**Background**

We sell traditional toys online and want a gift for children from three years up: a battery-operated plush dachshund that walks across the floor, led by a hand control on a cord. Most returns of such toys are for parcel damage, parts pulled off, or batteries that die on the first day. Whether the legs really step is open.

**Goals**

- Forward, stop and reverse from one thumb. After backing up, the dog should set off on a new heading without a steering control.
- It wags its tail going forward, and yelps and works its mouth in reverse.
- 0.15 to 0.25 m/s on fresh batteries, on hard floors and flat-woven rugs.
- At least 6 hours of running on one set of cheap zinc-carbon batteries from any supermarket.
- The long body gives in the middle, at least 25° to either side, when a child bends it.

**Constraints**

- 50,000 a year. Factory cost at most 16 euros without batteries.
- Dog at most 350 mm long, 110 mm wide and 180 mm high, and at most 600 g.
- Hand control at most 170 x 55 x 55 mm. At least 0.85 m of free cord.
- EN 71-1 and EN IEC 62115. Whatever a child can grip, the tail included, stays on under a 90 N pull.
- A 20 N push on the head leaves no dent or set.
- A blocked toy must not overheat. Fingers, hair and carpet stay out of the drive.
- Batteries change without tools, but the compartment stays shut under ten times their weight.
- Dog and control work after drops from 0.85 m, alone and in the parcel.

---

**One motor for five tricks**

The brief asks for forward, reverse, new headings, a wagging tail and a yelping mouth, for 16 euros. I first try legs that step. A dachshund's leg is about 45 mm from hip to floor. Swung ±20° it gives a step of 2 x 45 x sin 20° = 31 mm, so 0.15 m/s needs five steps a second. That would rattle, and it needs a crank at every leg. I fix the legs and let the dog roll on hidden wheels, with its paws 4 mm above the floor.

Two motors could steer it, but they need more cores in the cord and a second control for the thumb. I use one motor on a platform that swivels freely under the front half, ±60°. Nothing centres it. In reverse the dog folds to one side like a trailer. Going forward again, the platform draws the body on to the new heading. The cord then needs only two cores, and reversing the polarity does everything.

**Where the batteries go**

The motor draws about 0.35 A. I count on 3 Ah from a zinc-carbon D cell, which gives 8.6 hours, and on half of that from a C cell, which gives 4.3 and misses 6. So I take two D cells. Their 200 g would bring the dog from 400 g to its limit of 600, so they go in the hand control. Side by side they need 68.4 mm, over the 55 allowed. End to end they make a slim case, with flutes that hold the cells in line and give a grip.

**The platform**

A 3 V motor gives 1 mN m at 6,000 rpm. An 8-tooth pinion on a 24-tooth crown gear, then two stages of 9:37, make 50.7:1. The 26 mm wheels turn at about 118 rpm, which is 0.161 m/s. At 60% efficiency the axle has 30 mN m. On a rug I allow a drag of 0.15 of the dog's 5 N, so 0.75 N x 13 mm = 10 mN m.

The motor stands shaft down. Lying lengthwise behind the pivot, can and shaft take 34.5 mm, and the shell's inside is only about 31 mm from the middle. Standing, the can reaches 25 mm from the pivot and swings freely. The pivot's centre also stays open, which I need for the voice.

Side plates, shelf and yoke are 0.91 mm steel, stamped and joined by bent tabs. The shafts run in punched holes. Axles are cold-headed and case-hardened; gears are moulded in acetal, the compound gear in nylon, and the motor's pinion is hobbed in brass. A 0.3 mm guard closes the gearbox below, in front and behind. The pivot is turned brass, 6 mm across, in a 6.1 mm hole of the deck, with a thrust washer below and a clip above.

**A yelp only in reverse**

A sound chip would still leave me a mouth to move, and the lever that moves it can squeeze a bellows as well. So I add a bellows, a pipe and a brass reed, and no electronics. A pawl on the driving axle carries a loose cam round in reverse and slips going forward. The cam lifts a push rod 4 mm through the pivot's bore, whatever the swivel angle. A rocker in the head, pushed 10 mm from its pin, squeezes the silicone bellows 23 mm from it: about 9 mm of stroke. A lift of 3 mm would give the reed only about 6 cm³/s on half-used cells, and it needs 7. The same rocker frees a wire on the jaw, which drops by its own weight.

The tail takes its motion from the rear axle. An eccentric of 2.7 mm throw works an arm at about 9.4 mm, so it wags by asin(2.7/9.4) = 17° each way. It wags in reverse too; stopping it would take another clutch.

**A waist that gives**

A plain hinge pin would bend in one plane only and flop to one side. I use a coil spring of 2 mm wire, 55 mm across and 55 mm long. It bends every way, returns, and keeps both halves level, since each stands on a single axle. Three lugs of a steel disc are wrapped round each end turn.

**Skin, shells and trim**

For the shells I weigh ABS mouldings against drawn steel. ABS of 1.35 mm would be as stiff as 0.3 mm steel, and lighter. But steel gives me tabs that bend over and hold without screws, and at 50,000 a year the press tools spread thinly. I take tinned steel: 0.3 mm for the half shells, 0.38 mm for the legs. Each leg has four tabs, 7 mm wide, clinched from inside while its half shell lies open. The head hangs on a 0.61 mm frame with a flange folded from shell to shell behind the brow, because that is where a child pats it.

Plush is stretched over forms, cemented and sewn. Eyes and nose are ABS with heat-staked stems. Tyres are moulded rubber with a groove over a rib of the hub.

To hold the cost, one hub serves all four wheels, one disc both ends of the spring, and one hinge leaf both halves of the case.

**Case and wiring**

The case is drawn steel, enamelled, with hemmed rims and a sprung clasp. The switch is a laser-cut phenolic plate with two rows of rivets. Two bronze wipers under the slider bridge them, and a sprung ball holds forward, off and reverse. A resettable fuse holds 0.5 A and trips at 0.9; a stalled motor draws about 1.2 A. On weak cells it draws too little for that, so I order the motor with a thermal cut-out in its end cap, which opens at 80 °C. The cord passes grommets in the case, the shell and the deck. It then hangs in a slack loop, which the swivel stops keep from winding up, and is tied beside the motor.

**Putting it together**

The gearbox is filled with its cover off, and the cover is then tabbed on. Motor, yoke and wheels follow, and the platform clips under the deck. The head frame goes on with voice and jaw. Rear axle and tail are built on their own frame. The half shells, with plush and legs on, close from the sides round frames and spring; then come the waist plush, the head and the trim. Only the cells can be changed later. The dog itself can't be opened without spoiling the plush, so a faulty one is replaced.

**Check against the brief**

- Control, tail and mouth: met, though the legs don't step and the tail wags both ways. New heading: to be tested, as only the floor turns the platform. Yelp: to be tested. I estimate that the reed needs 7 cm³/s and gets 8 on half-used cells, which is little to spare.
- Speed: to be measured. The 0.161 m/s holds at 30 mN m; at a rug's 10, with a stall of 104, it becomes 0.161 x (1 - 10/104) / (1 - 30/104) = 0.20 m/s, and on a hard floor, with next to no drag, up to 0.161 / (1 - 30/104) = 0.23. That is in range, but a fast motor could pass 0.25, so the order must limit it to 9,300 rpm unloaded. Stages of 10:36 would let it reach 0.29, over the 0.25 allowed. Rugs: to be tested, as the guard clears the floor by only 2.7 mm, and the tail link's ring by 1.8 mm at its lowest.
- Running time: to be tested; 8.6 hours expected.
- Waist: to be tested. The spring allows 30°, but there the plush on the outer side must stretch from 62 to about 80 mm. It has to be a knitted plush that gives so much, or be cut longer and gathered.
- Dog's size: met, about 318 x 94 x 160 mm.
- Dog's mass: to be weighed. I budget 400 g, and 675 g for the whole set; added up from the pieces as drawn, the dog may come to about 510 g.
- Hand control: met, about 149 x 47 x 49 mm over clasp and knob. Cord: met, about 0.97 m.
- 90 N pull: missed at the wheels. A straight pull on them will bend the yoke and the deck's front wings. This worries me most: both need thicker strip, to be worked out for 90 N. The rest is to be tested. I expect about 100 N at paws and tyres. A straight pull on the tail loads its saddle's two tabs with over 200 N. At 200 MPa, tabs 3 mm wide of 0.46 mm steel would open at 2 x 3 x 0.46² x 200 / 4 / 0.43 = 150 N. So the saddle is 0.61 mm steel with tabs 8 mm wide, for 2 x 8 x 0.61² x 200 / 4 / 0.5 = 600 N.
- 20 N on the head: to be tested.
- Blocked toy: the fuse trips below the stall current, but only down to 3 x 0.9/1.2 = 2.25 V. One that just holds the 0.35 A of running trips at about 0.7, so it too gives up at 3 x 0.7/1.2 = 1.75 V. For weaker cells the motor has its thermal cut-out; temperature to be tested. With the platform at its stop, I estimate that 27 mN m at the wheels puts a paw on the floor. Rated torque is 30 and stall 104, so a blocked dog may dip.
- Closed drive: missed at the tail, whose eccentric and link are open from below between the rear wheels. A tin guard must box them in, and larger rear tyres must lift the ring to make room; their size is to be worked out. Guard, shelf and side plates cover the gears, but for narrow gaps beside the guard's back and under the shelf; finger and hair tests to be done.
- Battery door: opens by thumb. Ten times the cells' weight is 20 N, which stresses the clasp's curl to about 880 MPa, within hardened spring strip. To be tested.
- Drops, EN 71-1 and EN IEC 62115: to be tested.
- Cost: not costed. One motor, two cores, bent tabs and shared pieces serve it.

The model that follows has neither the rear guard with its larger tyres nor the thicker yoke and deck. These hold up its release, because a child could be hurt.

design.py (build123d, millimetres) builds the pieces and their assembly, and ends with product, the parts list, where each made piece names the folder of its shop programs. Part 1 of 3:

FILE: design.py
"""Wired plush a tinplate floor toy on a swivelling motor platform, with its hand battery case."""

import functools
import math
from bisect import bisect
from itertools import accumulate

from build123d import *


# ---------------------------------------------------------------- Stock and tabs
PILE = 3                          # plush, over its pile
FELT = 1
TIN, LEG_TIN = 0.3, 0.38          # shells and case, and the leg forms
STEEL, LIGHT = 0.61, 0.46         # strip for the head frame, link and saddle, and for levers and small brackets
HEAVY = 0.91                      # strip for what takes the knocks on the wheels
NARROWEST = 0.95                  # slot in heavy strip
BEND_R, TAB_R = 0.6, 0.2          # inside radii: formed in the die, and turned over by hand
TAB, TOE, TAB_PLAY = 3, 2.5, 0.2  # a tab's width, its turned-over end, and its play in the slot
WING = 7                          # shoulder behind a tab that enters a shell
LEG_TAB, LEG_SHOULDER = 7, 10     # a leg's four tabs bear a pull of about 100 N on its paw
SEAM_RAMP, SEAM_LAP, SEAM_HOOK, SEAM_FLARE = 1, 3, 1.2, 17  # a seam tab climbs the other half, laps it and hooks into it
HEM = 1.6                         # the case's rims are folded back by so much


# ---------------------------------------------------------------- Outer forms
# A form is (dome at the start, dome at the end, ribs). A rib runs in the side view from (x0, z0) to (x1, z1),
# and has a half width, a fullness at each end (2 is an ellipse) and its widest line as a share of its length.
def row(x, low, high, half, n_low, n_high, mid):
    return (x, low, x, high, half, n_low, n_high, (mid - low) / (high - low))


def tilted(origin, slope):
    """A plane that rises toward +x by slope."""
    return Plane(origin, x_dir=Vector(1, 0, 0).rotate(Axis.Y, -slope), z_dir=Vector(0, 0, 1).rotate(Axis.Y, -slope))


def level(z, front, back, half):
    return (front, z, back, z, half, 2.2, 2.2, 0.5)


TRUNK_R, TRUNK_Z = 35, 51
WAIST_X, WAIST_LENGTH, SHELL_GAP, PLUSH_GAP = 30, 55, 50, 62
LIP_X, LIP_Z, LIP_SLOPE = -140, 82, 7
LIP = tilted((0, 0, LIP_Z - LIP_X * math.tan(math.radians(LIP_SLOPE))), LIP_SLOPE)


def trunk(x):
    return row(x, TRUNK_Z - TRUNK_R, TRUNK_Z + TRUNK_R, TRUNK_R, 2, 2, TRUNK_Z)


def head_row(x, low, high, *rest):
    """A row that stands square on the plane of the upper lip, and is measured from it."""
    foot, top = (LIP.from_local_coords((x, 0, z)) for z in (low, high))
    return (foot.X, foot.Z, top.X, top.Z, *row(x, low, high, *rest)[4:])


FRONT = (0, 0, (
    trunk(16), trunk(-8), (-22, 11, -17, 87, 34, 2.4, 2.1, 0.5), (-42, 6, -25, 88, 34, 3, 2.2, 0.5),
    (-65, 5, -30, 89, 34, 3, 2.2, 0.5), (-83, 16, -33, 90, 34, 2.7, 2.2, 0.5), (-93, 42, -35, 91, 33, 2.3, 2.2, 0.5),
    (-94, 65, -37, 93, 29, 2.2, 2.1, 0.5), (-92, 80, -38, 97, 27, 2.1, 2.1, 0.5), (-90, 99, -39, 105, 26, 2.1, 2.1, 0.5)))
WAIST = (0, 0, (
    trunk(-5), trunk(6), row(15, 13, 86, 36, 2.1, 2, 50), row(24, 14, 85, 35, 2, 2, 50), row(34, 14, 87, 36, 2, 2, 51),
    row(44, 16, 85, 34, 2, 2, 51), trunk(54), trunk(65)))
REAR = (0, 24, (
    trunk(44), trunk(63), row(79, 17, 94, 35, 2.1, 2.5, 53), row(93, 11, 102, 35, 2.6, 2.9, 55),
    row(106, 10, 102, 35, 2.7, 2.9, 57), row(117, 13, 99, 34, 2.6, 2.7, 59)))
HEAD = (17, 30, (
    head_row(-143, 0, 49, 18, 2.2, 2.4, 30), head_row(-132, -12, 48, 21.5, 2.4, 2.4, 24), head_row(-120, -19, 48, 23, 2.6, 2.4, 19),
    head_row(-106, -27, 50, 24, 2.6, 2.2, 18), head_row(-94, -34, 62, 25, 2.6, 2, 18), head_row(-81, -41, 69, 29, 2.6, 2.1, 20),
    head_row(-68, -43, 69, 33.5, 2.6, 2.4, 24), head_row(-58, -42, 67, 34, 2.5, 2.5, 24)))
JAW = (14, 13, (row(-130, -10, 10, 15, 2.2, 2.2, 0), row(-121, -12, 12, 17, 2.2, 2.2, 0), row(-111, -12, 12, 18, 2.2, 2.2, 0)))
FORELEG = (9, 16, (level(13, -78, -44, 10), level(19, -77, -43, 10), level(28, -70, -39, 10), level(35, -71, -37, 10), level(44, -72, -36, 10)))
HINDLEG = (9, 22, (level(13, 92, 125, 10), level(19, 93, 130, 10), level(26, 97, 133, 10), level(35, 93, 129, 10), level(44, 85, 127, 11), level(54, 82, 129, 11)))

FRONT_BELLY, REAR_BELLY, NECK_TOP = 15.5, 19, 94  # the bellies are open for the wheels
OVERHANG = 2                      # the plush hangs below the tin there and covers its edge
FRONT_RIM, REAR_RIM = (Plane.XY.offset(belly + OVERHANG) for belly in (FRONT_BELLY, REAR_BELLY))
FORELEG_Y, HINDLEG_Y = 35, 36
# A tab stands where a ray (x, z, direction) meets the outline in the side view; along a seam the two halves carry them in turn
FORELEG_TABS = ((-54, 27, 0), (-54, 27, 180), (-54, 43, 0), (-54, 43, 180))
HINDLEG_TABS = ((107, 52, 0), (107, 52, 90), (107, 52, 180), (107, 33, 180))
FRONT_SEAM = ((-55, 34, 180), (-55, 56, 180), (-55, 84, 180), (-22, 51, 90), (-6, 51, 90), (-4, 51, 270))
REAR_SEAM = ((66, 51, 90), (95, 51, 90), (108, 51, 90), (100, 76, 0), (100, 56, 0), (100, 38, 0))
HEAD_SEAM = ((-130, 21, 180), (-146, 20, 90), (-120, 20, 90), (-80, 20, 90), (-58, 20, 90), (-60, 34, 0), (-60, 10, 0))  # from the lip

NOSE_D, NOSE_HIGH, NOSE_X, NOSE_UP = 15, 7, -157.8, 31
NOSE_NECK, NOSE_GRIP, NOSE_WASHER = 4, 2.35, 11
EYE_D, EYE_HIGH, EYE_X, EYE_Z, EYE_SUNK = 13, 4.5, -88.5, 130, 0.8
STEM_D, STEM_HEAD, STEM_HOLE, TRIM_WALL = 3, (4.6, 0.8), 3.1, 1.5
EAR_WIDE, EAR_TOP, EAR_HANG, EAR_R, EAR_ROLL, EAR_END = 34, 26, 54, 44, 29, 7
EAR_AT, EAR_YAW, EAR_FLARE = (-53, -33.9, 119), 9, 3
COLLAR_AT, COLLAR_SLOPE, COLLAR_WIDE = (-94, 0, 68), 20, 8
TONGUE_WIDE, TONGUE_ROOT, TONGUE_BEND, TONGUE_TIP = 16, -113, -141, 9
MOUTH_BACK, MOUTH_NOTCH = -93, (-112, 27)       # the palate, and its notch for the jaw's hinge
TAIL_LEAN, TAIL_LENGTH, TAIL_ROOT, TAIL_CUT = 17, 88, 23.5, 34
TAIL_BASE_R, TAIL_TIP_R = 11, 9
BOW_AT, BOW_FACING, RIBBON = 64, 235, 0.5
CORD_IN = (-28, -8)

# ---------------------------------------------------------------- Platform
PIVOT_X, SWIVEL = -55, 60
WHEEL_D, TRAILING_D, WHEEL_WIDE, WHEEL_Y = 26, 22, 5, 15.4
HUB_D, HUB_RIB, HUB_BOSS, STRETCH = 13, (17, 1.4), 0.8, 0.2  # the rib stands in a groove of the tyre; rubber is stretched so much a side
SHAFT, SHAFT_PLAY, SHAFT_GRIP, SHAFT_LENGTH = 2, 0.1, 0.08, 23.8
JOURNAL, AXLE_D, AXLE_COLLAR, AXLE_CONE, CAM_BORE = 2.5, 3, 3.6, 0.9, 3.2
SHAFT_SEAT, JOURNAL_SEAT = SHAFT - SHAFT_GRIP, JOURNAL - SHAFT_GRIP
AXLE_END = WHEEL_Y + WHEEL_WIDE / 2 + HUB_BOSS
SLEEVE, PINION_SLEEVE, AXLE_SLEEVE = 3.8, 3.3, 4.6  # beyond a pinion it is slimmer than the teeth's root, so that the mould draws
MODULE, MOTOR_TEETH, CROWN_TEETH, PINION_TEETH, WHEEL_TEETH = 0.5, 8, 24, 9, 37
SHIFT, THINNING, CENTRES = 0.25, 0.03, 11.6
PLATE_GAP, END_FLOAT, THRUST_PLAY = 11, 0.2, 0.03
GATE_WELL = (1.6, 0.5)                          # width and depth of the notch in a hub's end that its gate is sunk in
PLATE_FRONT, PLATE_BACK, PLATE_MARGIN = -10, 18.5, 2.4
GUARD_R, GUARD_WAIST, GUARD_TENONS = 10, 8.5, (16, 29)  # round axle and compound shaft; its waist clears the belly as the platform swivels
MOTOR_X, MOTOR_D, MOTOR_LENGTH, MOTOR_SHAFT = 14.5, 21, 25, 9.5
MOTOR_NOSE, MOTOR_BOSS, MOTOR_KEY, MOTOR_TAG_Z = 6.15, 8, 7, 21
TIE, TIE_Z, TIE_LEADS = (2.5, 1), 9.5, 60      # the band round motor and leads, and the leads' angle on the can
PINION_BORE, PINION_LENGTH = 2.03, 5            # soldered on the motor's shaft
AXLE_Z = WHEEL_D / 2
CROWN_Z = AXLE_Z + math.sqrt(CENTRES ** 2 - (MOTOR_X - CENTRES) ** 2)
CROWN_ANGLE = math.degrees(math.atan2(CROWN_Z - AXLE_Z, MOTOR_X - CENTRES))
HUB_END = PLATE_GAP - END_FLOAT
GUARD_Z, GUARD_BACK, GUARD_SIDE = AXLE_Z - GUARD_R, CENTRES + GUARD_R, 2 * GUARD_R * math.tan(math.pi / 8)
SHELF_Z = 36.2
SHELF_TABS, WALL_Z, WALL_TAB_Z = (-3, 13), (22, 33), 29.5
YOKE_Z, YOKE_FRONT, YOKE_BACK, YOKE_HALF, YOKE_LEG_Y, LUG = SHELF_Z + MOTOR_LENGTH, -9, 25.3, 8.5, 6, 5
PIVOT_D, PIVOT_BORE, PIVOT_SPIGOT, PIVOT_FLANGE, PIVOT_SHOULDER, PIVOT_LENGTH = 6, 3, 4.6, 10, 2, 6.5
PIVOT_HEAD = (6.2, 0.5)
WASHER, CLIP, CLIP_GROOVE = 1, 0.7, 5           # DIN 988 6 x 12 x 1 and DIN 6799 5
PIVOT_Z = YOKE_Z + HEAVY
DECK_Z = PIVOT_Z + PIVOT_SHOULDER + WASHER
DECK_TOP = DECK_Z + HEAVY
GROOVE_Z = DECK_TOP + 0.15 - PIVOT_Z
CAM_R, CAM_THROW, RATCHET_R, RATCHET_DEPTH, RATCHET_TEETH = 5, 2, 7.7, 0.5, 6
PAWL_ARM, PAWL_PRESS = 0.8, 0.15
ROD_D, ROD_HEAD = 2.8, (5, 1)                   # the compound gear passes the head as it goes in
ROD_Z = AXLE_Z - CAM_THROW + CAM_R

# ---------------------------------------------------------------- Deck, head frame and sounder
DECK_FRONT, DECK_BACK, DECK_HALF, DECK_WINGS, DECK_CORD_X = -85, -12, 17, (-62, -24), -18
DECK_WINDOW, CHEEK_WINDOW, BROW_WINDOW = (-34, 12), (-77, 111, 20, 18), (-82, 13, 18)  # lightening holes: middle, then size
CHEEK_GAP, CHEEK_TABS, BROW_Z, BROW_WING_X, MUZZLE_WING = 12, (-72, -53), 126, -56, (-121, 107)
BROW_FRONT, BROW_FLANGE = -92, (4, 2.5)                  # the flange behind the brow wings: its depth between the cheeks and at the shells
PIN_D, PIN_HOLE, PIN_HEAD, PIN_TAIL = 1.6, 1.7, (3, 0.7), (2.4, 0.5)
LEVER_HALF = CHEEK_GAP - END_FLOAT
ROCKER_PIN, ROCKER_Z, HOOK_X = (-45, 98.5), 101.5, -81.5
JAW_PIN, JAW_OPEN = (-104, 92), 20
JAW_STOP, JAW_HORN, JAW_LUG = JAW_OPEN + 2, (3, 9.5), 2  # a horn on each of the jaw's ears ends its drop on a lug of the cheek
JAW_ARM = (-107.5, 99.5)                                 # top front corner of the cheek's arm, where that lug is bent in
JAW_DROP = 2 * FELT + 0.3 + LIGHT
JAW_WIRE, JAW_WIRE_Y, JAW_WIRE_R, JAW_WIRE_HEEL = 1.2, -9.9, 2.4, -68.5
BELLOWS_X, BELLOWS_CREST, BELLOWS_ROOT, BELLOWS_FOLDS, BELLOWS_WALL, BELLOWS_FLOOR = -68, 11, 7.7, 5, 0.5, 0.8
PIPE_FLANGE, PIPE_LENGTH, PIPE_D, PIPE_BORE, PIPE_HOLE = (14, 2), 25, (5.2, 4.7), (2.2, 2.8), 5.3
REED, REED_TONGUE, REED_ROOT, REED_LAP, REED_LIFT, REED_PEG = 0.05, (5, 2.2), (3, 5), 0.5, 1.5, 1
ROD_SPRING = dict(wire=0.25, outer=4.2, active_coils=10, free_length=22, fitted_length=SHELF_Z - HEAVY - ROD_Z - ROD_HEAD[1], ends="closed")
ROCKER_SPRING = dict(wire=0.25, outer=4, active_coils=50, free_length=24, fitted_length=ROCKER_Z - DECK_TOP, ends="hooks")

# ---------------------------------------------------------------- Waist and rear half
COIL_D, COIL_WIRE, COIL_SWEEP, COIL_FLAT, COIL_START, WAIST_BEND = 55, 2, 1240, 260, 80, 30
COIL_R = (COIL_D - COIL_WIRE) / 2
COIL_END_R, COIL_END = 4, 4                     # both ends of the wire are turned in behind a lug
COIL_LUG, COIL_LUG_HOOK = 6, 1.2                # a lug's width, and its end that is turned down outside the wire
COIL_PITCH = (WAIST_LENGTH - COIL_WIRE) * 360 / COIL_SWEEP
BULKHEAD_WINDOW, BULKHEAD_TABS = 24, (-14, 14)  # two tabs a side keep the disc from tipping in its shells
SLEEVE_CLOTH, SLEEVE_LENGTH, SLEEVE_WRAP = 0.5, 50, 359
TRAILING_X, CRANK, ECCENTRIC_D, ECCENTRIC_LIP, ECCENTRIC_END = 99, 2.7, 10, 0.9, -5
LINK_GROOVE, LINK_COLLAR, LINK_ROOM = (-9.9, -8.8), (3.6, 3), (8.6, 10.6)  # the ring's groove, and the eye's room between two collars on the arm
LINK_Y = (sum(LINK_GROOVE) + STEEL) / 2
RUMP_Z, RUMP_GAP, RUMP_FRONT, RUMP_BACK, RUMP_WING_X, HIP_WING = 73.7, PLATE_GAP, 86, 118, 90, (88, 33)
HIP_ROOT = (18, 46)
TAIL_WIRE, TAIL_ARM, TAIL_X, TAIL_RETURN, TAIL_SLOT = 1.6, 14, 118, 40, (4, 15)
TAIL_Z = RUMP_Z + HEAVY + TAIL_WIRE / 2 + 0.03
SADDLE_X, SADDLE_LENGTH, SADDLE_TAB, SADDLE_R = 109, 13, 8, 0.3  # a pull of 90 N on the tail loads both tabs with over 200 N
SADDLE_GAP = TAIL_WIRE / 2 + 0.05
LINK_LENGTH = math.hypot(CRANK, TAIL_Z - TRAILING_D / 2)

# ---------------------------------------------------------------- Hand case
CASE_AT = Location((30, -124, 0), (0, 0, -1.5))
CASE_X, CASE_Y, CASE_SEAM, CASE_HIGH, CASE_CORNER = 72.1, 21.1, 18.5, 40, 3.5
FLANK_LOW, FLANK_TOP = 23, (11.5, 36.4)
FLANK_ANGLE = math.degrees(math.atan2(CASE_Y - FLANK_TOP[0], FLANK_TOP[1] - FLANK_LOW))
FLAT_Z, FLAT_END, RAMP_END = 37.5, -10, -2
GRIP_LENGTH, GRIP_Y, GRIP_Z, GRIP_R = 104, 12.7, 27.2, 4  # the two flutes also hold the cells in line
DOOR_IN, DOOR_STEP, DOOR_LIP, DOOR_R, DOOR_SLIT = TIN + LIGHT, 1.2, 1.8, 9, 0.6
LEDGE_Z, LEDGE_R = CASE_SEAM - TIN - 0.02, 0.1   # underside of the square step that the clasp hooks under
CELL_D, CELL_LENGTH = 34.2, 61.5                # IEC R20, largest size
CELL_Z = TIN + CELL_D / 2
HINGE_LENGTH, HINGE_LEAF, HINGE_WIRE, KNUCKLE_R = 32, 4.4, 1.2, 0.65
HINGE_Y, HINGE_Z = CASE_Y - DOOR_IN + LIGHT + KNUCKLE_R, CASE_SEAM - DOOR_STEP
CLASP, CLASP_WIDE, CLASP_UP, CLASP_R, CLASP_RIVET_UP, CLASP_HEAD = 0.2, 18, 7, 1, 3, (5.3, 0.7)
CLASP_KNEE, CLASP_FLARE, CLASP_TAB = 18, 35, 4
BARB_WIDE, BARB_LEAN, BARB_FLAT = 13, 15, 0.3
RIVET_D, RIVET_HOLE, RIVET_HEAD = 2, 2.1, (3.5, 1.2)
BUSH_Z, BUSH_D, BUSH_HIGH, BUSH_NECK, FIBRE = 28, 9, 1.2, 4, 1
CONTACT, CONTACT_WIDE, CONTACT_R, CONTACT_RISE, CONTACT_LEAN = 0.3, 8, 1.2, 4, 18
CONTACT_LEAD = (30, 14)                         # angle and length of the ramp that leads the cell in; it is 18 degrees when free
CONTACT_PRESS, CONTACT_FREE = 0.2, 12           # the arm stands 3.3 further out when free; the shortest R20 is 2 shorter than the longest
CORD_OUT = (-11, 24)
GROMMET_HOLE, GROMMET_FLANGE, GROMMET_BORE = 4.5, 7, 2.8
SWITCH_X, COVER, COVER_TABS, WINDOW, KNOB, THROW = -37.5, (50, 18, 5.7), 20.3, (16, 8.6), (6, 8, 6.4), 10
BOARD, BOARD_CORNER, POLE_Y, WIPER, WIPER_WIDE, WIPER_PRESS, PEG_D = (49, 17, 0.8), 2.6, 4.5, 0.2, 3.2, 0.4, 1.5
SLIDER, RAIL_PLAY, PEG_HEAD = (28, 17, 1.2), 0.3, (2.4, 0.5)
SLIDER_Z = FLAT_Z + COVER[2] - TIN - SLIDER[2] - 0.02
ARROW_X, ARROW, ARROW_SHAFT = 17, (6, 4.4), 2
BALL, NOTCH_D, BALL_BORE, BALL_GUIDE = 2.5, 1.7, 2.7, 4.6  # the detent holds the slider with 3 to 4 N in each of its three places
BOARD_TOP, KNOB_TOP = FLAT_Z + BOARD[2], KNOB[2] - 0.3
BALL_Z = BOARD_TOP + math.sqrt(BALL ** 2 - NOTCH_D ** 2) / 2
DETENT_SPRING = dict(wire=0.3, outer=2.4, active_coils=12, free_length=10.5, ends="closed")
DETENT_Z = BALL_Z + math.sqrt(BALL ** 2 - (DETENT_SPRING["outer"] - 2 * DETENT_SPRING["wire"]) ** 2) / 2
DETENT_SPRING["fitted_length"] = SLIDER_Z + KNOB_TOP - DETENT_Z
CORE_D = 1.1


# ================================================================ Smooth bodies
def domed(rib, neighbour, depth):
    """Ribs that close a form beyond its end rib, as a dome of that depth."""
    x0, z0, x1, z1, half, n0, n1, mid = rib
    across = Vector(x1 - x0, 0, z1 - z0)
    centre, out = Vector(x0, 0, z0) + across * mid, Vector(across.Z, 0, -across.X).normalized()
    out *= -math.copysign(depth, out.dot(Vector(neighbour[0] - x0, 0, neighbour[1] - z0)))
    ribs = []
    for turn in range(10, 85, 8):
        f, at = math.cos(math.radians(turn)), centre + out * math.sin(math.radians(turn))
        low, high = at - across * mid * f, at + across * (1 - mid) * f
        ribs.append((low.X, low.Z, high.X, high.Z, half * f, 2 + (n0 - 2) * f, 2 + (n1 - 2) * f, mid))
    return ribs


def evened(ribs, count=30):
    """Ribs at even steps, on curves that pass through the given ones and never overshoot them."""
    steps = [max(math.dist(a[:2], b[:2]), math.dist(a[2:4], b[2:4]), abs(a[4] - b[4])) for a, b in zip(ribs, ribs[1:])]
    rates = [[(v - u) / h for u, v in zip(a, b)] for a, b, h in zip(ribs, ribs[1:], steps)]
    slopes = [rates[0], *([2 * p * q / (p + q) if p * q > 0 else 0 for p, q in zip(a, b)] for a, b in zip(rates, rates[1:])), rates[-1]]
    run, out = [0, *accumulate(steps)], []
    for i in range(count):
        k = min(bisect(run, s := run[-1] * i / (count - 1)), len(steps)) - 1
        t, h = (s - run[k]) / steps[k], steps[k]
        out.append([(1 + 2 * t) * (1 - t) ** 2 * a + t * (1 - t) ** 2 * h * p + t * t * (3 - 2 * t) * b + t * t * (t - 1) * h * q
                    for a, b, p, q in zip(ribs[k], ribs[k + 1], slopes[k], slopes[k + 1])])
    return out


def faired(ribs):
    return [ribs[0], *([(a + 2 * b + c) / 4 for a, b, c in zip(*three)] for three in zip(ribs, ribs[1:], ribs[2:])), ribs[-1]]


def ring(rib, count=24):
    """Points at even steps round one rib, from its +y side."""
    x0, z0, x1, z1, half, n0, n1, mid = rib
    fine = []
    for k in range(121):
        c, s = math.cos(k * math.pi / 120), math.sin(k * math.pi / 120)
        n = n1 if c > 0 else n0
        r = (abs(c) ** n + abs(s) ** n) ** (-1 / n)
        f = mid + r * c * (1 - mid if c > 0 else mid)
        fine.append(Vector(x0 + (x1 - x0) * f, half * r * s, z0 + (z1 - z0) * f))
    run, side = [0, *accumulate((b - a).length for a, b in zip(fine, fine[1:]))], []
    for k in range(count // 2 + 1):
        i = min(bisect(run, s := run[-1] * 2 * k / count), 120) - 1
        side.append(fine[i] + (fine[i + 1] - fine[i]) * ((s - run[i]) / (run[i + 1] - run[i])))
    points = side + [Vector(p.X, -p.Y, p.Z) for p in side[-2:0:-1]]
    return points[3 * count // 8:] + points[:3 * count // 8]


@functools.cache
def body(form, depth=0):
    """The loft through a form's ribs, with its whole surface sunk by depth."""
    start, end, ribs = form
    ribs = faired(faired(evened(ribs, 4 * len(ribs))))
    ribs = evened((domed(ribs[0], ribs[1], start)[::-1] if start else []) + ribs + (domed(ribs[-1], ribs[-2], end) if end else []))
    rings, wires = [ring(rib) for rib in ribs], []
    beyond = lambda a, b, c: [(p - q) * 3 + r for p, q, r in zip(a, b, c)]
    for rib, before, points, after in zip(ribs, [beyond(*rings[:3]), *rings], rings, [*rings[1:], beyond(*rings[:-4:-1])]):
        normals = [(after[k] - before[k]).cross(points[(k + 1) % len(points)] - points[k - 1]).normalized() for k in range(len(points))]
        sunk = [p - n * depth * math.copysign(1, normals[0].Y) for p, n in zip(points, normals)]
        if rib in (ribs[0], ribs[-1]):
            cap = Plane(sum(sunk, Vector()) / len(sunk), z_dir=(rib[3] - rib[1], 0, rib[0] - rib[2]))
            sunk = [p.project_to_plane(cap) for p in sunk]
        wires.append(Wire([Edge.make_spline(sunk, periodic=True, parameters=list(range(len(sunk) + 1)))]))
    return Solid.make_loft(wires)


def struck(form, depth, start, way):
    """Where a line from inside a form leaves it, and the outward normal there."""
    hits = body(form, depth).find_intersection_points(Axis(start, way))
    point, normal = max(hits, key=lambda hit: hit[0].dot(Vector(way)))
    return point, normal * math.copysign(1, normal.dot(Vector(way)))


def side_at(form, depth, at):
    """Half width of a form at a point (x, z) of the side view."""
    return -struck(form, depth, (at.X, 0, at.Y), (0, -1, 0))[0].Y


def layer(form, outer, inner, *trims):
    """What lies between two depths of a form, on the upper side of each trimming plane."""
    with BuildPart() as skin:
        add(body(form, outer))
        for trim in trims:
            split(bisect_by=trim)
        add(body(form, inner), mode=Mode.SUBTRACT)
    return skin.part


def mirrored(part, about=Plane.XZ):
    with BuildPart() as other:
        add(part.mirror(about))
    return other.part


def levelled(part):
    """A piece of the head, laid on its lip."""
    with BuildPart() as piece:
        add(LIP.to_local_coords(part))
    return piece.part


def ahead_of(x):
    return Plane((x, 0, 0), z_dir=(-1, 0, 0))


LEFT, BELOW = Plane.XZ, Plane.YX


# ================================================================ Sheet, wire and teeth
def k_factor(radius, t):
    return 0.38 if radius <= t else 0.43 if radius <= 3 * t else 0.5


def allowance(angle, radius, t):
    return math.radians(abs(angle)) * (radius + k_factor(radius, t) * t)


def deduction(radius, t):
    """What a square bend takes off the sum of its two outside lengths."""
    return 2 * (radius + t) - allowance(90, radius, t)


SETBACK, DEDUCT = BEND_R + STEEL, deduction(BEND_R, STEEL)
LIGHT_SETBACK, LIGHT_DEDUCT = BEND_R + LIGHT, deduction(BEND_R, LIGHT)
HEAVY_SETBACK, HEAVY_DEDUCT = BEND_R + HEAVY, deduction(BEND_R, HEAVY)


def bend_x(x, y0, y1, way, angle, radius=BEND_R):
    """A bend that starts on the line at x and turns what lies toward way (1 or -1) up by angle."""
    ends = [(x, max(y0, y1) + 0.02), (x, min(y0, y1) - 0.02)]
    return (*ends[::way], angle, radius)


def bend_y(y, x0, x1, way, angle, radius=BEND_R):
    ends = [(min(x0, x1) - 0.02, y), (max(x0, x1) + 0.02, y)]
    return (*ends[::way], angle, radius)


def both_sides(*bends):
    return [each for (a, b, *how) in bends for each in ((a, b, *how), ((b[0], -b[1]), (a[0], -a[1]), *how))]


def fold(part, t, a, b, angle, radius):
    """One bend: it starts on the line a to b, and the flange lies to the left of that line."""
    line, width = Plane(Vector(a), x_dir=Vector(b) - Vector(a), z_dir=(0, 0, 1)), allowance(angle, radius, t)
    zone = Solid.make_box(math.dist(a, b), width, t + 0.02, line.offset(-0.01))
    roots = [strip.faces().sort_by(Axis(line.origin, line.y_dir))[0] for strip in (part & zone).solids()]
    axis = Axis(line.origin + Vector(0, 0, t + radius if angle > 0 else -radius), line.x_dir * math.copysign(1, angle))
    solids = [Solid.revolve(root, abs(angle), axis) for root in roots]
    for solid in part.cut(zone).solids():
        flange = any(solid.is_inside(root.center() + line.y_dir * (width + 0.01)) for root in roots)
        solids.append(solid.translate(line.y_dir * -width).rotate(axis, abs(angle)) if flange else solid)
    return solids[0].fuse(*solids[1:]).clean().solid()


def folded(flat, t, bends=(), tabs=(), fitted=True):
    """A sheet piece from its flat pattern, outer bends first. Tabs are turned over only when it is fitted."""
    with BuildPart() as blank:
        extrude(flat, amount=t, dir=(0, 0, 1))
    shape = blank.part.solid()
    for bend in [*(tabs if fitted else ()), *bends]:
        shape = fold(shape, t, *bend)
    with BuildPart() as piece:
        add(shape)
    result = piece.part
    result.flat, result.gauge, result.bends = flat, t, list(bends)
    return result


def outline(*corners):
    """A sketch through corners (x, y) or (x, y, radius)."""
    with BuildSketch() as sketch:
        turn = sum(a[0] * b[1] - a[1] * b[0] for a, b in zip(corners, corners[1:] + corners[:1]))
        Polygon(*[c[:2] for c in corners[::1 if turn > 0 else -1]], align=None)
        for x, y, radius in (c for c in corners if len(c) == 3):
            fillet(sketch.vertices().sort_by_distance((x, y, 0))[0], radius)
    return sketch.sketch


def tongue_y(x, y0, y1, wide=TAB):
    """A tab along y, round-cornered at y1."""
    return outline((x - wide / 2, y0), (x + wide / 2, y0), (x + wide / 2, y1, 0.6), (x - wide / 2, y1, 0.6))


def tongue_x(y, x0, x1, wide=TAB):
    return outline((x0, y - wide / 2), (x0, y + wide / 2), (x1, y + wide / 2, 0.6), (x1, y - wide / 2, 0.6))


def through(sheet, t=STEEL):
    """From a tab's shoulder to the start of its bend, and to its tip, where it passes a flat sheet."""
    start = sheet + 0.01 - TAB_R
    return start, start + allowance(90, TAB_R, t) + TOE


def seat(form, at, toward, t):
    """A tab through a shell: at is the middle of the plate's face, and it is bent toward that side.
    Gives the y of its shoulder, of the start of its bend and of its tip, and its angle."""
    at, toward = Vector(at), Vector(toward)
    across = Vector(toward.Y, -toward.X)
    shoulder = min(side_at(form, PILE + TIN, at + across * s - toward * d) for s in (-WING / 2, WING / 2) for d in (0, t)) - 0.01
    root, toe = (max(side_at(form, PILE, at + across * s + toward * d) for s in (-TAB / 2, TAB / 2)) for d in (0, 1))
    angle = round(90 - math.degrees(math.atan(toe - root)))
    start = root + 0.02 - TAB_R * math.tan(math.radians(angle / 2))
    return shoulder, start, start + allowance(angle, TAB_R, t) + TOE, angle


def wire(d, points, radii):
    with BuildPart() as rod:
        with BuildLine() as path:
            FilletPolyline(*points, radius=radii)
        with BuildSketch(Plane(points[0], z_dir=Vector(points[1]) - Vector(points[0]))):
            Circle(d / 2)
        sweep(path=path.line)
    return rod.part


def turned(*corners):
    """A round solid from the corners (r, z) or (r, z, radius) of its half section."""
    with BuildPart() as piece:
        with BuildSketch(Plane.XZ):
            add(outline(*corners))
        revolve(axis=Axis.Z)
    return piece.part


def polar(r, degrees):
    return Vector(r * math.cos(math.radians(degrees)), r * math.sin(math.radians(degrees)))


def teeth(count, shift, phase=0):
    """Involute teeth of 20 degrees, the first of them centred on phase."""
    pitch, pressure = MODULE * count / 2, math.radians(20)
    base, root, tip = pitch * math.cos(pressure), pitch + MODULE * (shift - 1.25), pitch + MODULE * (shift + 1)
    involute = lambda r: math.tan(a := math.acos(min(base / r, 1))) - a
    thick = MODULE * (math.pi / 2 + 2 * shift * math.tan(pressure)) - THINNING
    half = lambda r: math.degrees(thick / (2 * pitch) + involute(pitch) - involute(r))
    flank = [max(base, root), (2 * max(base, root) + tip) / 3, tip]
    with BuildSketch() as wheel:
        with BuildLine():
            for middle in (phase + 360 * k / count for k in range(count)):
                for side in (-1, 1):
                    ThreePointArc(*(polar(r, middle + side * half(r)) for r in flank))
                    if base > root:
                        Line(polar(root, middle + side * half(base)), polar(base, middle + side * half(base)))
                Line(polar(tip, middle - half(tip)), polar(tip, middle + half(tip)))
                Line(polar(root, middle + half(flank[0])), polar(root, middle + 360 / count - half(flank[0])))
        make_face()
    return wheel.sketch


DRAFT = 0.6
UP, DOWN = ((Align.CENTER, Align.CENTER, end) for end in (Align.MIN, Align.MAX))


# ================================================================ Shells
FRONT_SEAT, REAR_SEAT = WAIST_X - WAIST_LENGTH / 2, WAIST_X + WAIST_LENGTH / 2


def slot(x, z, angle, t):
    """The slot for a tab in the side view; at angle 0 it is long in x."""
    return Plane.XZ * Location((x, z), angle) * Face(Wire.make_rect(TAB + 0.3, t + TAB_PLAY))


def hit_by(form, ray, frame=Plane.XY):
    """Where a ray meets the outline of a form's tin, the outward normal there, and the ray's own direction."""
    x, z, direction = ray
    way = frame.x_dir.rotate(Axis.Y, -direction)
    point, normal = struck(form, PILE, frame.from_local_coords((x, 0, z)), way)
    return Vector(point.X, 0, point.Z), Vector(normal.X, 0, normal.Z).normalized(), way


def leg_spots(form, rays):
    """The middle of each tab on a leg form's rim, as a plane whose x points outward and whose z points at the body."""
    return [Plane(point, x_dir=normal, z_dir=(0, 1, 0)) for point, normal, _ in (hit_by(form, ray) for ray in rays)]


def rim_line(form, spot, wide):
    """Points on the outside of the rim, across a tab, in the tab's own plane."""
    return [(spot.to_local_coords(struck(form, PILE, spot.from_local_coords((-3, y, 0)), spot.x_dir)[0]).X, y) for y in (wide * k / 4 for k in range(-2, 3))]


def leg_slots(form, rays):
    """They follow the curve of the leg's rim."""
    play, slots = TAB_PLAY / 2 + 0.03, []
    for spot in leg_spots(form, rays):
        rim = rim_line(form, spot, LEG_TAB + 0.3)
        slots.append(spot * outline(*((x + play, y) for x, y in rim), *((x - LEG_TIN - play, y) for x, y in rim[::-1])).face())
    return slots


def seam_tabs(form, rays, side, fitted, frame=Plane.XY):
    """The seam tabs of one half, drawn as for the left, each with its outward normal.
    They leave the die flared, so that the other half slides in under them, and are pressed home from outside."""
    tabs, root = [], -0.6
    top = lambda y: (y + 0.25) * math.tan(math.radians(SEAM_FLARE))
    for point, normal, _ in (hit_by(form, ray, frame) for ray in rays[side == "right"::2]):
        if fitted:
            lap = (struck(form, PILE, point - normal * 3 + (0, SEAM_LAP, 0), normal)[0] - point).dot(normal) + 0.05
            knee, tip, end = SEAM_RAMP, lap - TIN - SEAM_HOOK, SEAM_LAP + TIN
            hook = [(SEAM_LAP, lap), (SEAM_LAP, tip), (end, tip), (end, lap + TIN, TIN)]
        else:
            knee, hook = SEAM_LAP + 2 * TIN + SEAM_HOOK, []
        with BuildPart() as tab:
            with BuildSketch(Plane(point, x_dir=(0, 1, 0), z_dir=Vector(0, 1, 0).cross(normal))):
                add(outline((root, top(root)), (root, top(0) - TIN), (0, top(0) - TIN), (knee, top(knee) - TIN), *hook, (knee, top(knee))))
            extrude(amount=TAB / 2, both=True)
        tabs.append((tab.part, normal))
    return tabs


def seam_cuts(form, rays, side, frame=Plane.XY):
    """For each tab of the other half: the notch in the rim for its ramp, the slot for its hook, and the way that both are punched."""
    cuts = []
    for point, _, way in (hit_by(form, ray, frame) for ray in rays[side == "left"::2]):
        punch, wide = Plane(point, x_dir=(0, 1, 0), z_dir=way), TAB + 2 * TAB_PLAY
        cuts.append((punch * Box(2 * SEAM_RAMP + 0.1, wide, 5), punch * Pos(-SEAM_LAP - TIN / 2, 0) * Box(TIN + TAB_PLAY, wide, 5), way))
    return cuts


def seamed(half, form, rays, side, fitted, frame=Plane.XY):
    cuts, tabs = seam_cuts(form, rays, side, frame), seam_tabs(form, rays, side, fitted, frame)
    with BuildPart() as shell:
        add(half)
        add([cut for notch, eye, _ in cuts for cut in (notch, eye)], mode=Mode.SUBTRACT)
        add([tab for tab, _ in tabs])
    return shell.part


def front_slots():
    return [*(slot(FRONT_SEAT - LIGHT / 2, TRUNK_Z + z, 90, LIGHT) for z in BULKHEAD_TABS), *(slot(x, DECK_Z + HEAVY / 2, 0, HEAVY) for x in DECK_WINGS),
            *leg_slots(FORELEG, FORELEG_TABS)]


def rear_slots():
    return [*(slot(REAR_SEAT + LIGHT / 2, TRUNK_Z + z, 90, LIGHT) for z in BULKHEAD_TABS), slot(RUMP_WING_X, RUMP_Z + HEAVY / 2, 0, HEAVY),
            slot(HIP_WING[0] + HEAVY / 2, HIP_WING[1], 90, HEAVY), *leg_slots(HINDLEG, HINDLEG_TABS)]


def head_slots():
    return [slot(BROW_WING_X, BROW_Z + STEEL / 2, 0, STEEL), slot(MUZZLE_WING[0] + STEEL / 2, MUZZLE_WING[1], 90, STEEL)]


def slotted(shell, slots):
    with BuildPart() as pierced:
        add(shell)
        for face in slots:
            extrude(face, amount=TRUNK_R + 5, dir=(0, -1, 0), mode=Mode.SUBTRACT)
    return pierced.part


def bored(part, *holes):
    """Holes (plane, d) through a skin, each along its plane's normal."""
    with BuildPart() as pierced:
        add(part)
        for plane, d in holes:
            with Locations(plane):
                Cylinder(d / 2, 14, mode=Mode.SUBTRACT)
    return pierced.part


def cord_entry():
    point, normal = struck(FRONT, PILE + TIN / 2, (*CORD_IN, TRUNK_Z), (0, 0, 1))
    return Plane(point, z_dir=normal)


def eye_seat():
    point, normal = struck(HEAD, 0, (EYE_X, 0, EYE_Z), (0, -1, 0))
    return Plane(point, z_dir=normal)


NOSE_SEAT = Plane(LIP.from_local_coords((NOSE_X, 0, NOSE_UP)), z_dir=-LIP.x_dir)
TAIL_AXIS = tilted((TAIL_X, 0, TAIL_Z), -TAIL_LEAN)
TAIL_EXIT = Plane(TAIL_AXIS.from_local_coords((-1.6, 0, 21)), z_dir=TAIL_AXIS.z_dir, x_dir=TAIL_AXIS.x_dir)


FRONT_TRIMS = ahead_of(WAIST_X - SHELL_GAP / 2), FRONT_RIM, BELOW.offset(-NECK_TOP)
REAR_TRIMS = Plane.YZ.offset(WAIST_X + SHELL_GAP / 2), REAR_RIM


def tail_notch():
    """The tail wire swings here"""
    with BuildPart() as notch:
        with BuildSketch(TAIL_EXIT):
            RectangleRounded(*TAIL_SLOT, 1)
        extrude(amount=8, both=True)
    return notch.part


@functools.cache
def front_half():
    return slotted(layer(FRONT, PILE, PILE + TIN, LEFT, *FRONT_TRIMS), front_slots())


def make_front_shell_left(fitted=True):
    return seamed(bored(front_half(), (cord_entry(), GROMMET_HOLE)), FRONT, FRONT_SEAM, "left", fitted)


def make_front_shell_right(fitted=True):
    return mirrored(seamed(front_half(), FRONT, FRONT_SEAM, "right", fitted))


@functools.cache
def rear_half():
    with BuildPart() as shell:
        add(slotted(layer(REAR, PILE, PILE + TIN, LEFT, *REAR_TRIMS), rear_slots()))
        add(tail_notch(), mode=Mode.SUBTRACT)
    return shell.part


def make_rear_shell_left(fitted=True):
    return seamed(rear_half(), REAR, REAR_SEAM, "left", fitted)


def make_rear_shell_right(fitted=True):
    return mirrored(seamed(rear_half(), REAR, REAR_SEAM, "right", fitted))


@functools.cache
def head_half():
    return bored(slotted(layer(HEAD, PILE, PILE + TIN, LEFT, LIP), head_slots()), (eye_seat(), STEM_HOLE), (NOSE_SEAT, NOSE_NECK + TAB_PLAY))


def make_head_shell_left(fitted=True):
    return levelled(seamed(head_half(), HEAD, HEAD_SEAM, "left", fitted, LIP))


def make_head_shell_right(fitted=True):
    return mirrored(levelled(seamed(head_half(), HEAD, HEAD_SEAM, "right", fitted, LIP)))


@functools.cache
def leg_dish(form):
    return layer(form, PILE, PILE + LEG_TIN, LEFT)


def leg_tabs(form, rays, shell, offset, fitted):
    """A left leg's tabs, each with its outward normal: the shoulder stands on the body shell, and the toe is turned over inside it."""
    rim, tabs, reach = leg_dish(form).faces().filter_by(Plane.XZ).sort_by(SortBy.AREA)[-1], [], 16
    for spot in leg_spots(form, rays):
        stem, shoulder = ((rim & spot * Face(Wire.make_rect(4, wide))).faces()[0] for wide in (LEG_TAB, LEG_SHOULDER))
        toe = [*((x - LEG_TIN / 2, y) for x, y in rim_line(form, spot, LEG_TAB - 0.1)), *((-TOE - LEG_TIN, side * (LEG_TAB - 0.1) / 2) for side in (1, -1))]
        hits = [struck(shell, PILE + TIN, spot.from_local_coords((x, y, 0)), (0, -1, 0)) for x, y in toe]
        inward = -sum((normal for _, normal in hits), Vector()).normalized()
        inside = Plane(max((point for point, _ in hits), key=inward.dot) + (0, offset, 0), z_dir=inward)
        with BuildPart() as tab:
            if fitted:
                extrude(spot * outline(*toe), amount=reach, dir=spot.z_dir)
                split(bisect_by=inside)
            extrude(stem, amount=reach, dir=spot.z_dir)
            split(bisect_by=inside.offset(LEG_TIN if fitted else LEG_TIN + TOE), keep=Keep.BOTTOM)
            add(Solid.extrude(shoulder, spot.z_dir * reach) - Pos(0, offset, 0) * body(shell, PILE))
        tabs.append((tab.part, spot.x_dir))
    return tabs


@functools.cache
def leg_form(form, rays, shell, offset, fitted):
    """A dished leg. It goes on its body shell while that lies open, so that the tabs are clinched from inside."""
    tabs = leg_tabs(form, rays, shell, offset, fitted)
    with BuildPart() as leg:
        add(leg_dish(form))
        add([tab for tab, _ in tabs])
    return leg.part


def make_foreleg_left(fitted=True):
    return leg_form(FORELEG, FORELEG_TABS, FRONT, FORELEG_Y, fitted)


def make_foreleg_right(fitted=True):
    return mirrored(make_foreleg_left(fitted))


def make_hindleg_left(fitted=True):
    return leg_form(HINDLEG, HINDLEG_TABS, REAR, HINDLEG_Y, fitted)


def make_hindleg_right(fitted=True):
    return mirrored(make_hindleg_left(fitted))


def make_jaw_pan():
    return layer(JAW, PILE, PILE + TIN, BELOW)


# ================================================================ Plush and trim
@functools.cache
def front_plush():
    return layer(FRONT, 0, PILE, LEFT, ahead_of(WAIST_X - PLUSH_GAP / 2), Plane.XY.offset(FRONT_BELLY), BELOW.offset(-NECK_TOP))


def make_front_plush_left():
    return bored(front_plush(), (cord_entry(), GROMMET_BORE))


def make_front_plush_right():
    return mirrored(front_plush())


@functools.cache
def make_waist_plush_left():
    return layer(WAIST, 0, PILE, LEFT, Plane.YZ.offset(WAIST_X - PLUSH_GAP / 2), ahead_of(WAIST_X + PLUSH_GAP / 2))


def make_waist_plush_right():
    return mirrored(make_waist_plush_left())


@functools.cache
def make_rear_plush_left():
    return bored(layer(REAR, 0, PILE, LEFT, Plane.YZ.offset(WAIST_X + PLUSH_GAP / 2), Plane.XY.offset(REAR_BELLY)), (TAIL_EXIT, TAIL_SLOT[1]))


def make_rear_plush_right():
    return mirrored(make_rear_plush_left())


@functools.cache
def make_head_plush_left():
    return levelled(bored(layer(HEAD, 0, PILE, LEFT, LIP), (eye_seat(), STEM_D), (NOSE_SEAT, NOSE_NECK)))


def make_head_plush_right():
    return mirrored(make_head_plush_left())


def make_chin_plush():
    return layer(JAW, 0, PILE, BELOW)


def make_foreleg_plush_left():
    return layer(FORELEG, 0, PILE, LEFT)


def make_foreleg_plush_right():
    return mirrored(make_foreleg_plush_left())


def make_hindleg_plush_left():
    return layer(HINDLEG, 0, PILE, LEFT)


def make_hindleg_plush_right():
    return mirrored(make_hindleg_plush_left())


def cut_through(form, depth, plane):
    """A form's outline in a plane, as a flat face."""
    with BuildPart() as half:
        add(body(form, depth))
        split(bisect_by=plane)
    face = plane.to_local_coords(half.faces().filter_by(plane).sort_by(SortBy.AREA)[-1])
    return face if face.normal_at().Z > 0 else -face


def leg_back(form, rays):
    """The cloth on the inner side of a leg, notched for the tabs."""
    with BuildSketch() as flat:
        add(cut_through(form, 0, Plane.XZ))
        for spot in leg_spots(form, rays):
            with Locations(Location((spot.origin.X, spot.origin.Z), math.degrees(math.atan2(spot.x_dir.Z, spot.x_dir.X)))):
                with Locations((2, 0)):
                    RectangleRounded(7.5, LEG_SHOULDER + 1, 0.8, mode=Mode.SUBTRACT)
    return folded(flat.sketch, FELT)


def make_foreleg_back():
    return leg_back(FORELEG, FORELEG_TABS)


def make_hindleg_back():
    return leg_back(HINDLEG, HINDLEG_TABS)


def make_palate():
    back, notch = (LIP.to_local_coords(Vector(x, 0, LIP_Z)).X for x in (MOUTH_BACK, MOUTH_NOTCH[0]))
    with BuildSketch() as flat:
        add(cut_through(HEAD, 0.5, LIP))
        split(bisect_by=ahead_of(back))
        with Locations((notch, 0)):
            RectangleRounded(40, MOUTH_NOTCH[1], 2, align=(Align.MIN, Align.CENTER), mode=Mode.SUBTRACT)
    return folded(flat.sketch, FELT)


def make_tongue():
    half, roll = TONGUE_WIDE / 2, (-22, 6)
    shoulder = TONGUE_BEND - allowance(*roll, FELT) - 0.5
    with BuildSketch() as flat:
        with BuildLine():
            Polyline((shoulder, -half), (TONGUE_ROOT, -half), (TONGUE_ROOT, half), (shoulder, half))
            for side in (-1, 1):
                ThreePointArc((shoulder, side * half), (shoulder - TONGUE_TIP * 0.55, side * half * 0.65), (shoulder - TONGUE_TIP, 0))
        make_face()
    return folded(flat.sketch, FELT, [bend_x(TONGUE_BEND, -half, half, -1, *roll)])


def ear_lobe():
    """The hanging part of an ear, below y = 0."""
    with BuildSketch() as lobe:
        with BuildLine():
            Line((-EAR_TOP / 2 - 2, 0), (EAR_TOP / 2 + 2, 0))
            for side in (-1, 1):
                Spline((side * (EAR_TOP / 2 + 2), 0), (side * EAR_WIDE / 2, -EAR_HANG * 0.55), (side * EAR_WIDE * 0.36, -EAR_HANG * 0.88), (0, -EAR_HANG),
                       tangents=((side * 0.05, -1), (-side, 0)))
        make_face()
    return lobe.sketch


def make_ear():
    half, rolled = EAR_TOP / 2 + 2, allowance(EAR_ROLL, EAR_R, PILE)
    with BuildSketch() as flat:
        add(ear_lobe())
        add(outline((-half, 0), (half, 0), (half, rolled + 1), (half - 5, rolled + EAR_END, 4), (5 - half, rolled + EAR_END, 4), (-half, rolled + 1)))
    return folded(flat.sketch, PILE, [bend_y(0.5, -half, half, 1, -EAR_ROLL, EAR_R)])


def make_ear_lining():
    with BuildSketch() as flat:
        add(ear_lobe())
        split(bisect_by=Plane.XZ.offset(8))
    return folded(flat.sketch, FELT)


def make_waist_sleeve():
    """Keeps the plush out of the coils."""
    with BuildSketch() as flat:
        Rectangle(allowance(SLEEVE_WRAP, COIL_D / 2, SLEEVE_CLOTH) + 0.2, SLEEVE_LENGTH, align=(Align.MIN, Align.CENTER))
    return folded(flat.sketch, SLEEVE_CLOTH, [bend_x(0.1, -SLEEVE_LENGTH / 2, SLEEVE_LENGTH / 2, 1, SLEEVE_WRAP, COIL_D / 2)])


def tail_body(depth):
    """The tail, leaning out of the plane on which its sleeve is cut."""
    end, root = TAIL_LENGTH - TAIL_ROOT - TAIL_TIP_R, -8
    with BuildPart() as tail:
        with BuildSketch(Plane.XZ):
            with BuildLine():
                Polyline((0, end + TAIL_TIP_R - depth), (0, root), (TAIL_BASE_R - depth, root), (TAIL_TIP_R - depth, end / 2), (TAIL_TIP_R - depth, end))
                RadiusArc((TAIL_TIP_R - depth, end), (0, end + TAIL_TIP_R - depth), depth - TAIL_TIP_R)
            make_face()
        revolve(axis=Axis.Z)
    return tail.part.rotate(Axis.Z, 90).rotate(Axis.Y, TAIL_LEAN - TAIL_CUT)


def make_tail_plush_left():
    with BuildPart() as sleeve:
        add(tail_body(0))
        split(bisect_by=LEFT)
        split(bisect_by=Plane.XY)
        add(tail_body(PILE), mode=Mode.SUBTRACT)
    return sleeve.part


def make_tail_plush_right():
    return mirrored(make_tail_plush_left())


def make_collar():
    low = tilted(COLLAR_AT, COLLAR_SLOPE)
    half = layer(FRONT, -FELT, 0, LEFT, low, low.offset(COLLAR_WIDE).reverse(), LIP.offset(-0.3).reverse())
    with BuildPart() as collar:
        add(half)
        mirror(about=Plane.XZ)
    return collar.part

def make_bow():
    """Ribbon tied round the tail: the band, the knot on its +x side, two loops and two ends."""
    knot = TAIL_TIP_R + 2.5
    with BuildPart() as loop:
        with BuildSketch():
            with BuildLine():
                Spline((knot + 1.5, 1), (knot + 5.5, 9), (knot + 3, 16), (knot - 3, 17), (knot - 3, 10), (knot - 1.5, 1))
                Line((knot - 1.5, 1), (knot + 1.5, 1))
            make_face()
            offset(amount=-RIBBON, mode=Mode.SUBTRACT)
        extrude(amount=16, both=True)
        with BuildSketch(Plane.YZ):
            add(outline((0, -2), (20, -9, 5), (20, 17, 7), (0, 3)))
        extrude(amount=30, mode=Mode.INTERSECT)
    with BuildPart() as end:
        with BuildSketch(Plane.XZ):
            with BuildLine():
                front = Spline((knot, 0), (knot + 3.5, -12), (knot + 2, -23), (knot + 5, -36))
                back = Spline((knot - RIBBON, 0), (knot + 3.5 - RIBBON, -12), (knot + 2 - RIBBON, -23), (knot + 5 - RIBBON, -36))
                Line(front @ 0, back @ 0)
                Line(front @ 1, back @ 1)
            make_face()
        extrude(amount=-26)
        with BuildSketch(Plane.YZ):
            add(outline((0.5, -1), (3, -1), (16, -11, 6), (17, -33), (12, -29), (7, -33), (3, -15)))
        extrude(amount=30, mode=Mode.INTERSECT)
    with BuildPart() as bow:
        Cylinder(TAIL_TIP_R + RIBBON, 10)
        with Locations((knot, 0, 0)):
            add(outline_block(6, 7, 9, 2.4))
        for half in (loop.part, end.part):
            add(half)
            add(half.mirror(Plane.XZ))
        Cylinder(TAIL_TIP_R, 80, mode=Mode.SUBTRACT)
    return bow.part


def outline_block(length, width, height, radius):
    with BuildPart() as block:
        Box(length, width, height)
        fillet(block.edges(), radius)
    return block.part


def stud(d, high, grip, fitted, neck=()):
    """A hollow dome on a stem, which may have a thicker neck (d, length). The stem is heat-staked, so that no child can pull it out"""
    radius, stem, (head, thick) = (d * d / 4 + high * high) / (2 * high), STEM_D / 2 - 0.05, STEM_HEAD
    spare = thick * (head / (2 * stem - 0.1)) ** 2
    foot = [(0, -grip - thick), (head / 2, -grip - thick), (head / 2, -grip)] if fitted else [(0, -grip - spare), (stem - 0.1, -grip - spare)]
    shank = [(stem, -neck[1]), (neck[0] / 2 - 0.1, -neck[1]), (neck[0] / 2, high - 1)] if neck else [(stem + 0.1, high - 1)]
    with BuildPart() as dome:
        with BuildSketch(Plane.XZ):
            with Locations((0, high - radius)):
                Circle(radius)
                Circle(radius - TRIM_WALL, mode=Mode.SUBTRACT)
            Rectangle(d, d, align=(Align.MIN, Align.MIN), mode=Mode.INTERSECT)
            add(outline(*foot, (stem, -grip), *shank, (0, high - 1)))
        revolve(axis=Axis.Z)
    return dome.part


def make_eye(fitted=True):
    return stud(EYE_D, EYE_HIGH, PILE + TIN - EYE_SUNK + 0.1, fitted)


def make_nose(fitted=True):
    """Staked on its washer in the open; the head shells then close round its neck."""
    return stud(NOSE_D, NOSE_HIGH, NOSE_GRIP + STEEL, fitted, (NOSE_NECK, NOSE_GRIP))


def make_nose_washer():
    """Lies behind both head shells, between two seam tabs"""
    with BuildSketch() as flat:
        Circle(NOSE_WASHER / 2)
        Circle(STEM_D / 2, mode=Mode.SUBTRACT)
    return folded(flat.sketch, STEEL)


# ================================================================ Platform
PLATE_OUT = PLATE_GAP + HEAVY
SHAFTS = ((0, AXLE_Z), (CENTRES, AXLE_Z), (MOTOR_X, CROWN_Z))
GUARD_TOPS = WALL_Z[0] - 0.2, WALL_Z[1]


def plate_foot():
    """The lower outline of both side plates, from front to back: they stand on the guard's floor and close its sides."""
    front, back, low, slant = PLATE_FRONT - PLATE_MARGIN, GUARD_BACK + PLATE_MARGIN, GUARD_Z + 0.02, GUARD_SIDE / 2 + TIN * math.sqrt(2)
    return [(front, low - front - slant, 2), (-slant, low, 1), (CENTRES + slant, low, 1), (GUARD_BACK + TIN, AXLE_Z - GUARD_SIDE / 2, 1),
            (PLATE_BACK, AXLE_Z + 1, 2), (PLATE_BACK, GUARD_TENONS[1] - 8, 2), (back, GUARD_TENONS[1] - 3, 1.5), (back, GUARD_TOPS[1], 1.5),
            (PLATE_BACK, GUARD_TOPS[1], 0.6)]


def plate_holes():
    """The three bearings, and the slots for the guard."""
    out = (NARROWEST - TAB_PLAY) / 2
    with BuildSketch() as holes:
        for at, d in zip(SHAFTS, (JOURNAL, SHAFT, SHAFT)):
            with Locations(at):
                Circle((d + SHAFT_PLAY) / 2)
        with Locations(*zip((-GUARD_R - out, GUARD_BACK + out), GUARD_TENONS)):
            Rectangle(NARROWEST, TAB + TAB_PLAY)
    return holes.sketch


def make_gear_frame(fitted=True):
    """Side plate, motor shelf and front wall in one; drawn in the side view."""
    shelf = lambda y: SHELF_Z + PLATE_OUT - y - HEAVY_DEDUCT
    wall = PLATE_FRONT - HEAVY - PLATE_OUT - PLATE_GAP + HEAVY_DEDUCT
    front, edge, wide, (start, tip) = PLATE_FRONT + BEND_R, shelf(-PLATE_GAP), YOKE_HALF + 0.8, through(HEAVY, HEAVY)
    with BuildSketch() as flat:
        add(outline(*plate_foot(), (PLATE_BACK, edge), (front + 1, edge), (front + 1, WALL_Z[1], 0.8), (wall, WALL_Z[1], 0.6), (wall, WALL_Z[0], 0.6),
                    (front + 1, WALL_Z[0], 0.6), (front + 1, WALL_Z[0] - 2, 0.6), (PLATE_FRONT - PLATE_MARGIN, WALL_Z[0] - 2, 1)))
        add(outline((YOKE_FRONT - 3, shelf(wide), 1), (PLATE_BACK, shelf(wide)), (YOKE_BACK + 3, shelf(5), 1), (YOKE_BACK + 3, shelf(-5), 1),
                    (PLATE_BACK, shelf(-wide)), (YOKE_FRONT - 3, shelf(-wide), 1)))
        for x in SHELF_TABS:
            add(tongue_y(x, edge, edge + tip))
        add(tongue_x(WALL_TAB_Z, wall, wall - tip))
        add(plate_holes(), mode=Mode.SUBTRACT)
        with Locations((MOTOR_X, shelf(0))):
            Circle(MOTOR_NOSE / 2 + 0.05, mode=Mode.SUBTRACT)
        with Locations((0, shelf(0))):
            Circle(PIVOT_BORE / 2, mode=Mode.SUBTRACT)
        with Locations(*((YOKE_FRONT - HEAVY / 2, shelf(y)) for y in (-YOKE_LEG_Y, YOKE_LEG_Y)), (YOKE_BACK + HEAVY / 2, shelf(0))):
            Rectangle(HEAVY + TAB_PLAY, TAB + TAB_PLAY, mode=Mode.SUBTRACT)
    tabs = [*(bend_y(edge + start, x - TAB / 2, x + TAB / 2, 1, 90, TAB_R) for x in SHELF_TABS),
            bend_x(wall - start, WALL_TAB_Z - TAB / 2, WALL_TAB_Z + TAB / 2, -1, 90, TAB_R)]
    return folded(flat.sketch, HEAVY, [bend_x(front, *WALL_Z, -1, 90), bend_y(SHELF_Z - HEAVY_SETBACK, front + 1, PLATE_BACK, 1, 90)], tabs, fitted)


def make_gear_cover():
    front, top = PLATE_FRONT - PLATE_MARGIN, SHELF_Z + 1.8
    with BuildSketch() as flat:
        add(outline(*plate_foot(), (PLATE_BACK, top, 1), (front, top, 1)))
        add(plate_holes(), mode=Mode.SUBTRACT)
        with Locations(*((x, SHELF_Z - HEAVY / 2) for x in SHELF_TABS)):
            Rectangle(TAB + TAB_PLAY, HEAVY + TAB_PLAY, mode=Mode.SUBTRACT)
        with Locations((PLATE_FRONT - HEAVY / 2, WALL_TAB_Z)):
            Rectangle(HEAVY + TAB_PLAY, TAB + TAB_PLAY, mode=Mode.SUBTRACT)
    return folded(flat.sketch, HEAVY)


def make_gear_guard(fitted=True):
    """A strip that shuts the gearbox below, in front and behind, against fingers, hair and carpet. Drawn from the middle of its floor."""
    lead, corner, half = BEND_R * math.tan(math.pi / 8), allowance(45, BEND_R, TIN), PLATE_GAP - 0.02
    floor = (CENTRES + GUARD_SIDE) / 2 - lead
    knee = floor + corner + GUARD_SIDE - 2 * lead
    u = lambda z: knee + corner + z - (AXLE_Z - GUARD_SIDE / 2 + lead)
    tenons, (start, tip) = (-u(GUARD_TENONS[0]), u(GUARD_TENONS[1])), through(HEAVY, TIN)
    with BuildSketch() as flat:
        add(outline((-u(GUARD_TOPS[0]), 0), (-u(GUARD_TOPS[0]), half, 0.5), (1 - floor, half), (1 - floor, PLATE_OUT, 0.5), (floor - 1, PLATE_OUT, 0.5),
                    (floor - 1, half), (knee + corner + 0.5, half, 1), (u(AXLE_Z), GUARD_WAIST, 2), (u(GUARD_TENONS[1] - 8), GUARD_WAIST, 2),
                    (u(GUARD_TENONS[1] - 4), half, 1), (u(GUARD_TOPS[1]), half, 0.5), (u(GUARD_TOPS[1]), 0)))
        for x in tenons:
            add(tongue_y(x, half, PLATE_GAP + tip))
        mirror(about=Plane.XZ)
    tabs = both_sides(*(bend_y(PLATE_GAP + start, x - TAB / 2, x + TAB / 2, 1, 90, TAB_R) for x in tenons))
    return folded(flat.sketch, TIN, [bend_x(side * x, -half, half, side, 45) for x in (knee, floor) for side in (-1, 1)], tabs, fitted)


def make_yoke(fitted=True):
    """Straps the motor down, and carries the pivot and the lug that ends the swivel."""
    leg, (start, tip) = MOTOR_LENGTH + HEAVY - HEAVY_DEDUCT, through(HEAVY, HEAVY)
    front, back, root = YOKE_FRONT - HEAVY - leg, YOKE_BACK + HEAVY + leg, YOKE_FRONT + BEND_R
    lug, gap = YOKE_FRONT - HEAVY - (DECK_TOP + 0.6 - YOKE_Z) + HEAVY_DEDUCT, LUG / 2 + 1
    with BuildSketch() as flat:
        add(outline((front, -YOKE_HALF, 0.5), (back - 8, -YOKE_HALF), (back, -4.5, 0.5), (back, 4.5, 0.5), (back - 8, YOKE_HALF), (front, YOKE_HALF, 0.5)))
        add(outline((front, -gap), (root + 0.8, -gap, 0.4), (root + 0.8, gap, 0.4), (front, gap)), mode=Mode.SUBTRACT)
        add(tongue_x(0, root + 0.8, lug, LUG))
        for y in (-YOKE_LEG_Y, YOKE_LEG_Y):
            add(tongue_x(y, front, front - tip))
        add(tongue_x(0, back, back + tip))
        Circle(PIVOT_SPIGOT / 2 + 0.05, mode=Mode.SUBTRACT)
        with Locations((MOTOR_X, 0)):
            Circle(MOTOR_BOSS / 2 + 0.1, mode=Mode.SUBTRACT)
        with Locations((MOTOR_X + MOTOR_KEY, 0)):
            Circle(1.1, mode=Mode.SUBTRACT)
    tabs = [*both_sides(bend_x(front - start, YOKE_LEG_Y - TAB / 2, YOKE_LEG_Y + TAB / 2, -1, -90, TAB_R)), bend_x(back + start, -TAB / 2, TAB / 2, 1, -90, TAB_R)]
    bends = [bend_x(root, -LUG / 2, LUG / 2, -1, 90), *both_sides(bend_x(root, gap, YOKE_HALF, -1, -90)), bend_x(YOKE_BACK - BEND_R, -YOKE_HALF, YOKE_HALF, 1, -90)]
    return folded(flat.sketch, HEAVY, bends, tabs, fitted)


PIVOT_END = HEAVY + PIVOT_HEAD[1] * (PIVOT_HEAD[0] ** 2 - PIVOT_BORE ** 2) / (PIVOT_SPIGOT ** 2 - PIVOT_BORE ** 2)
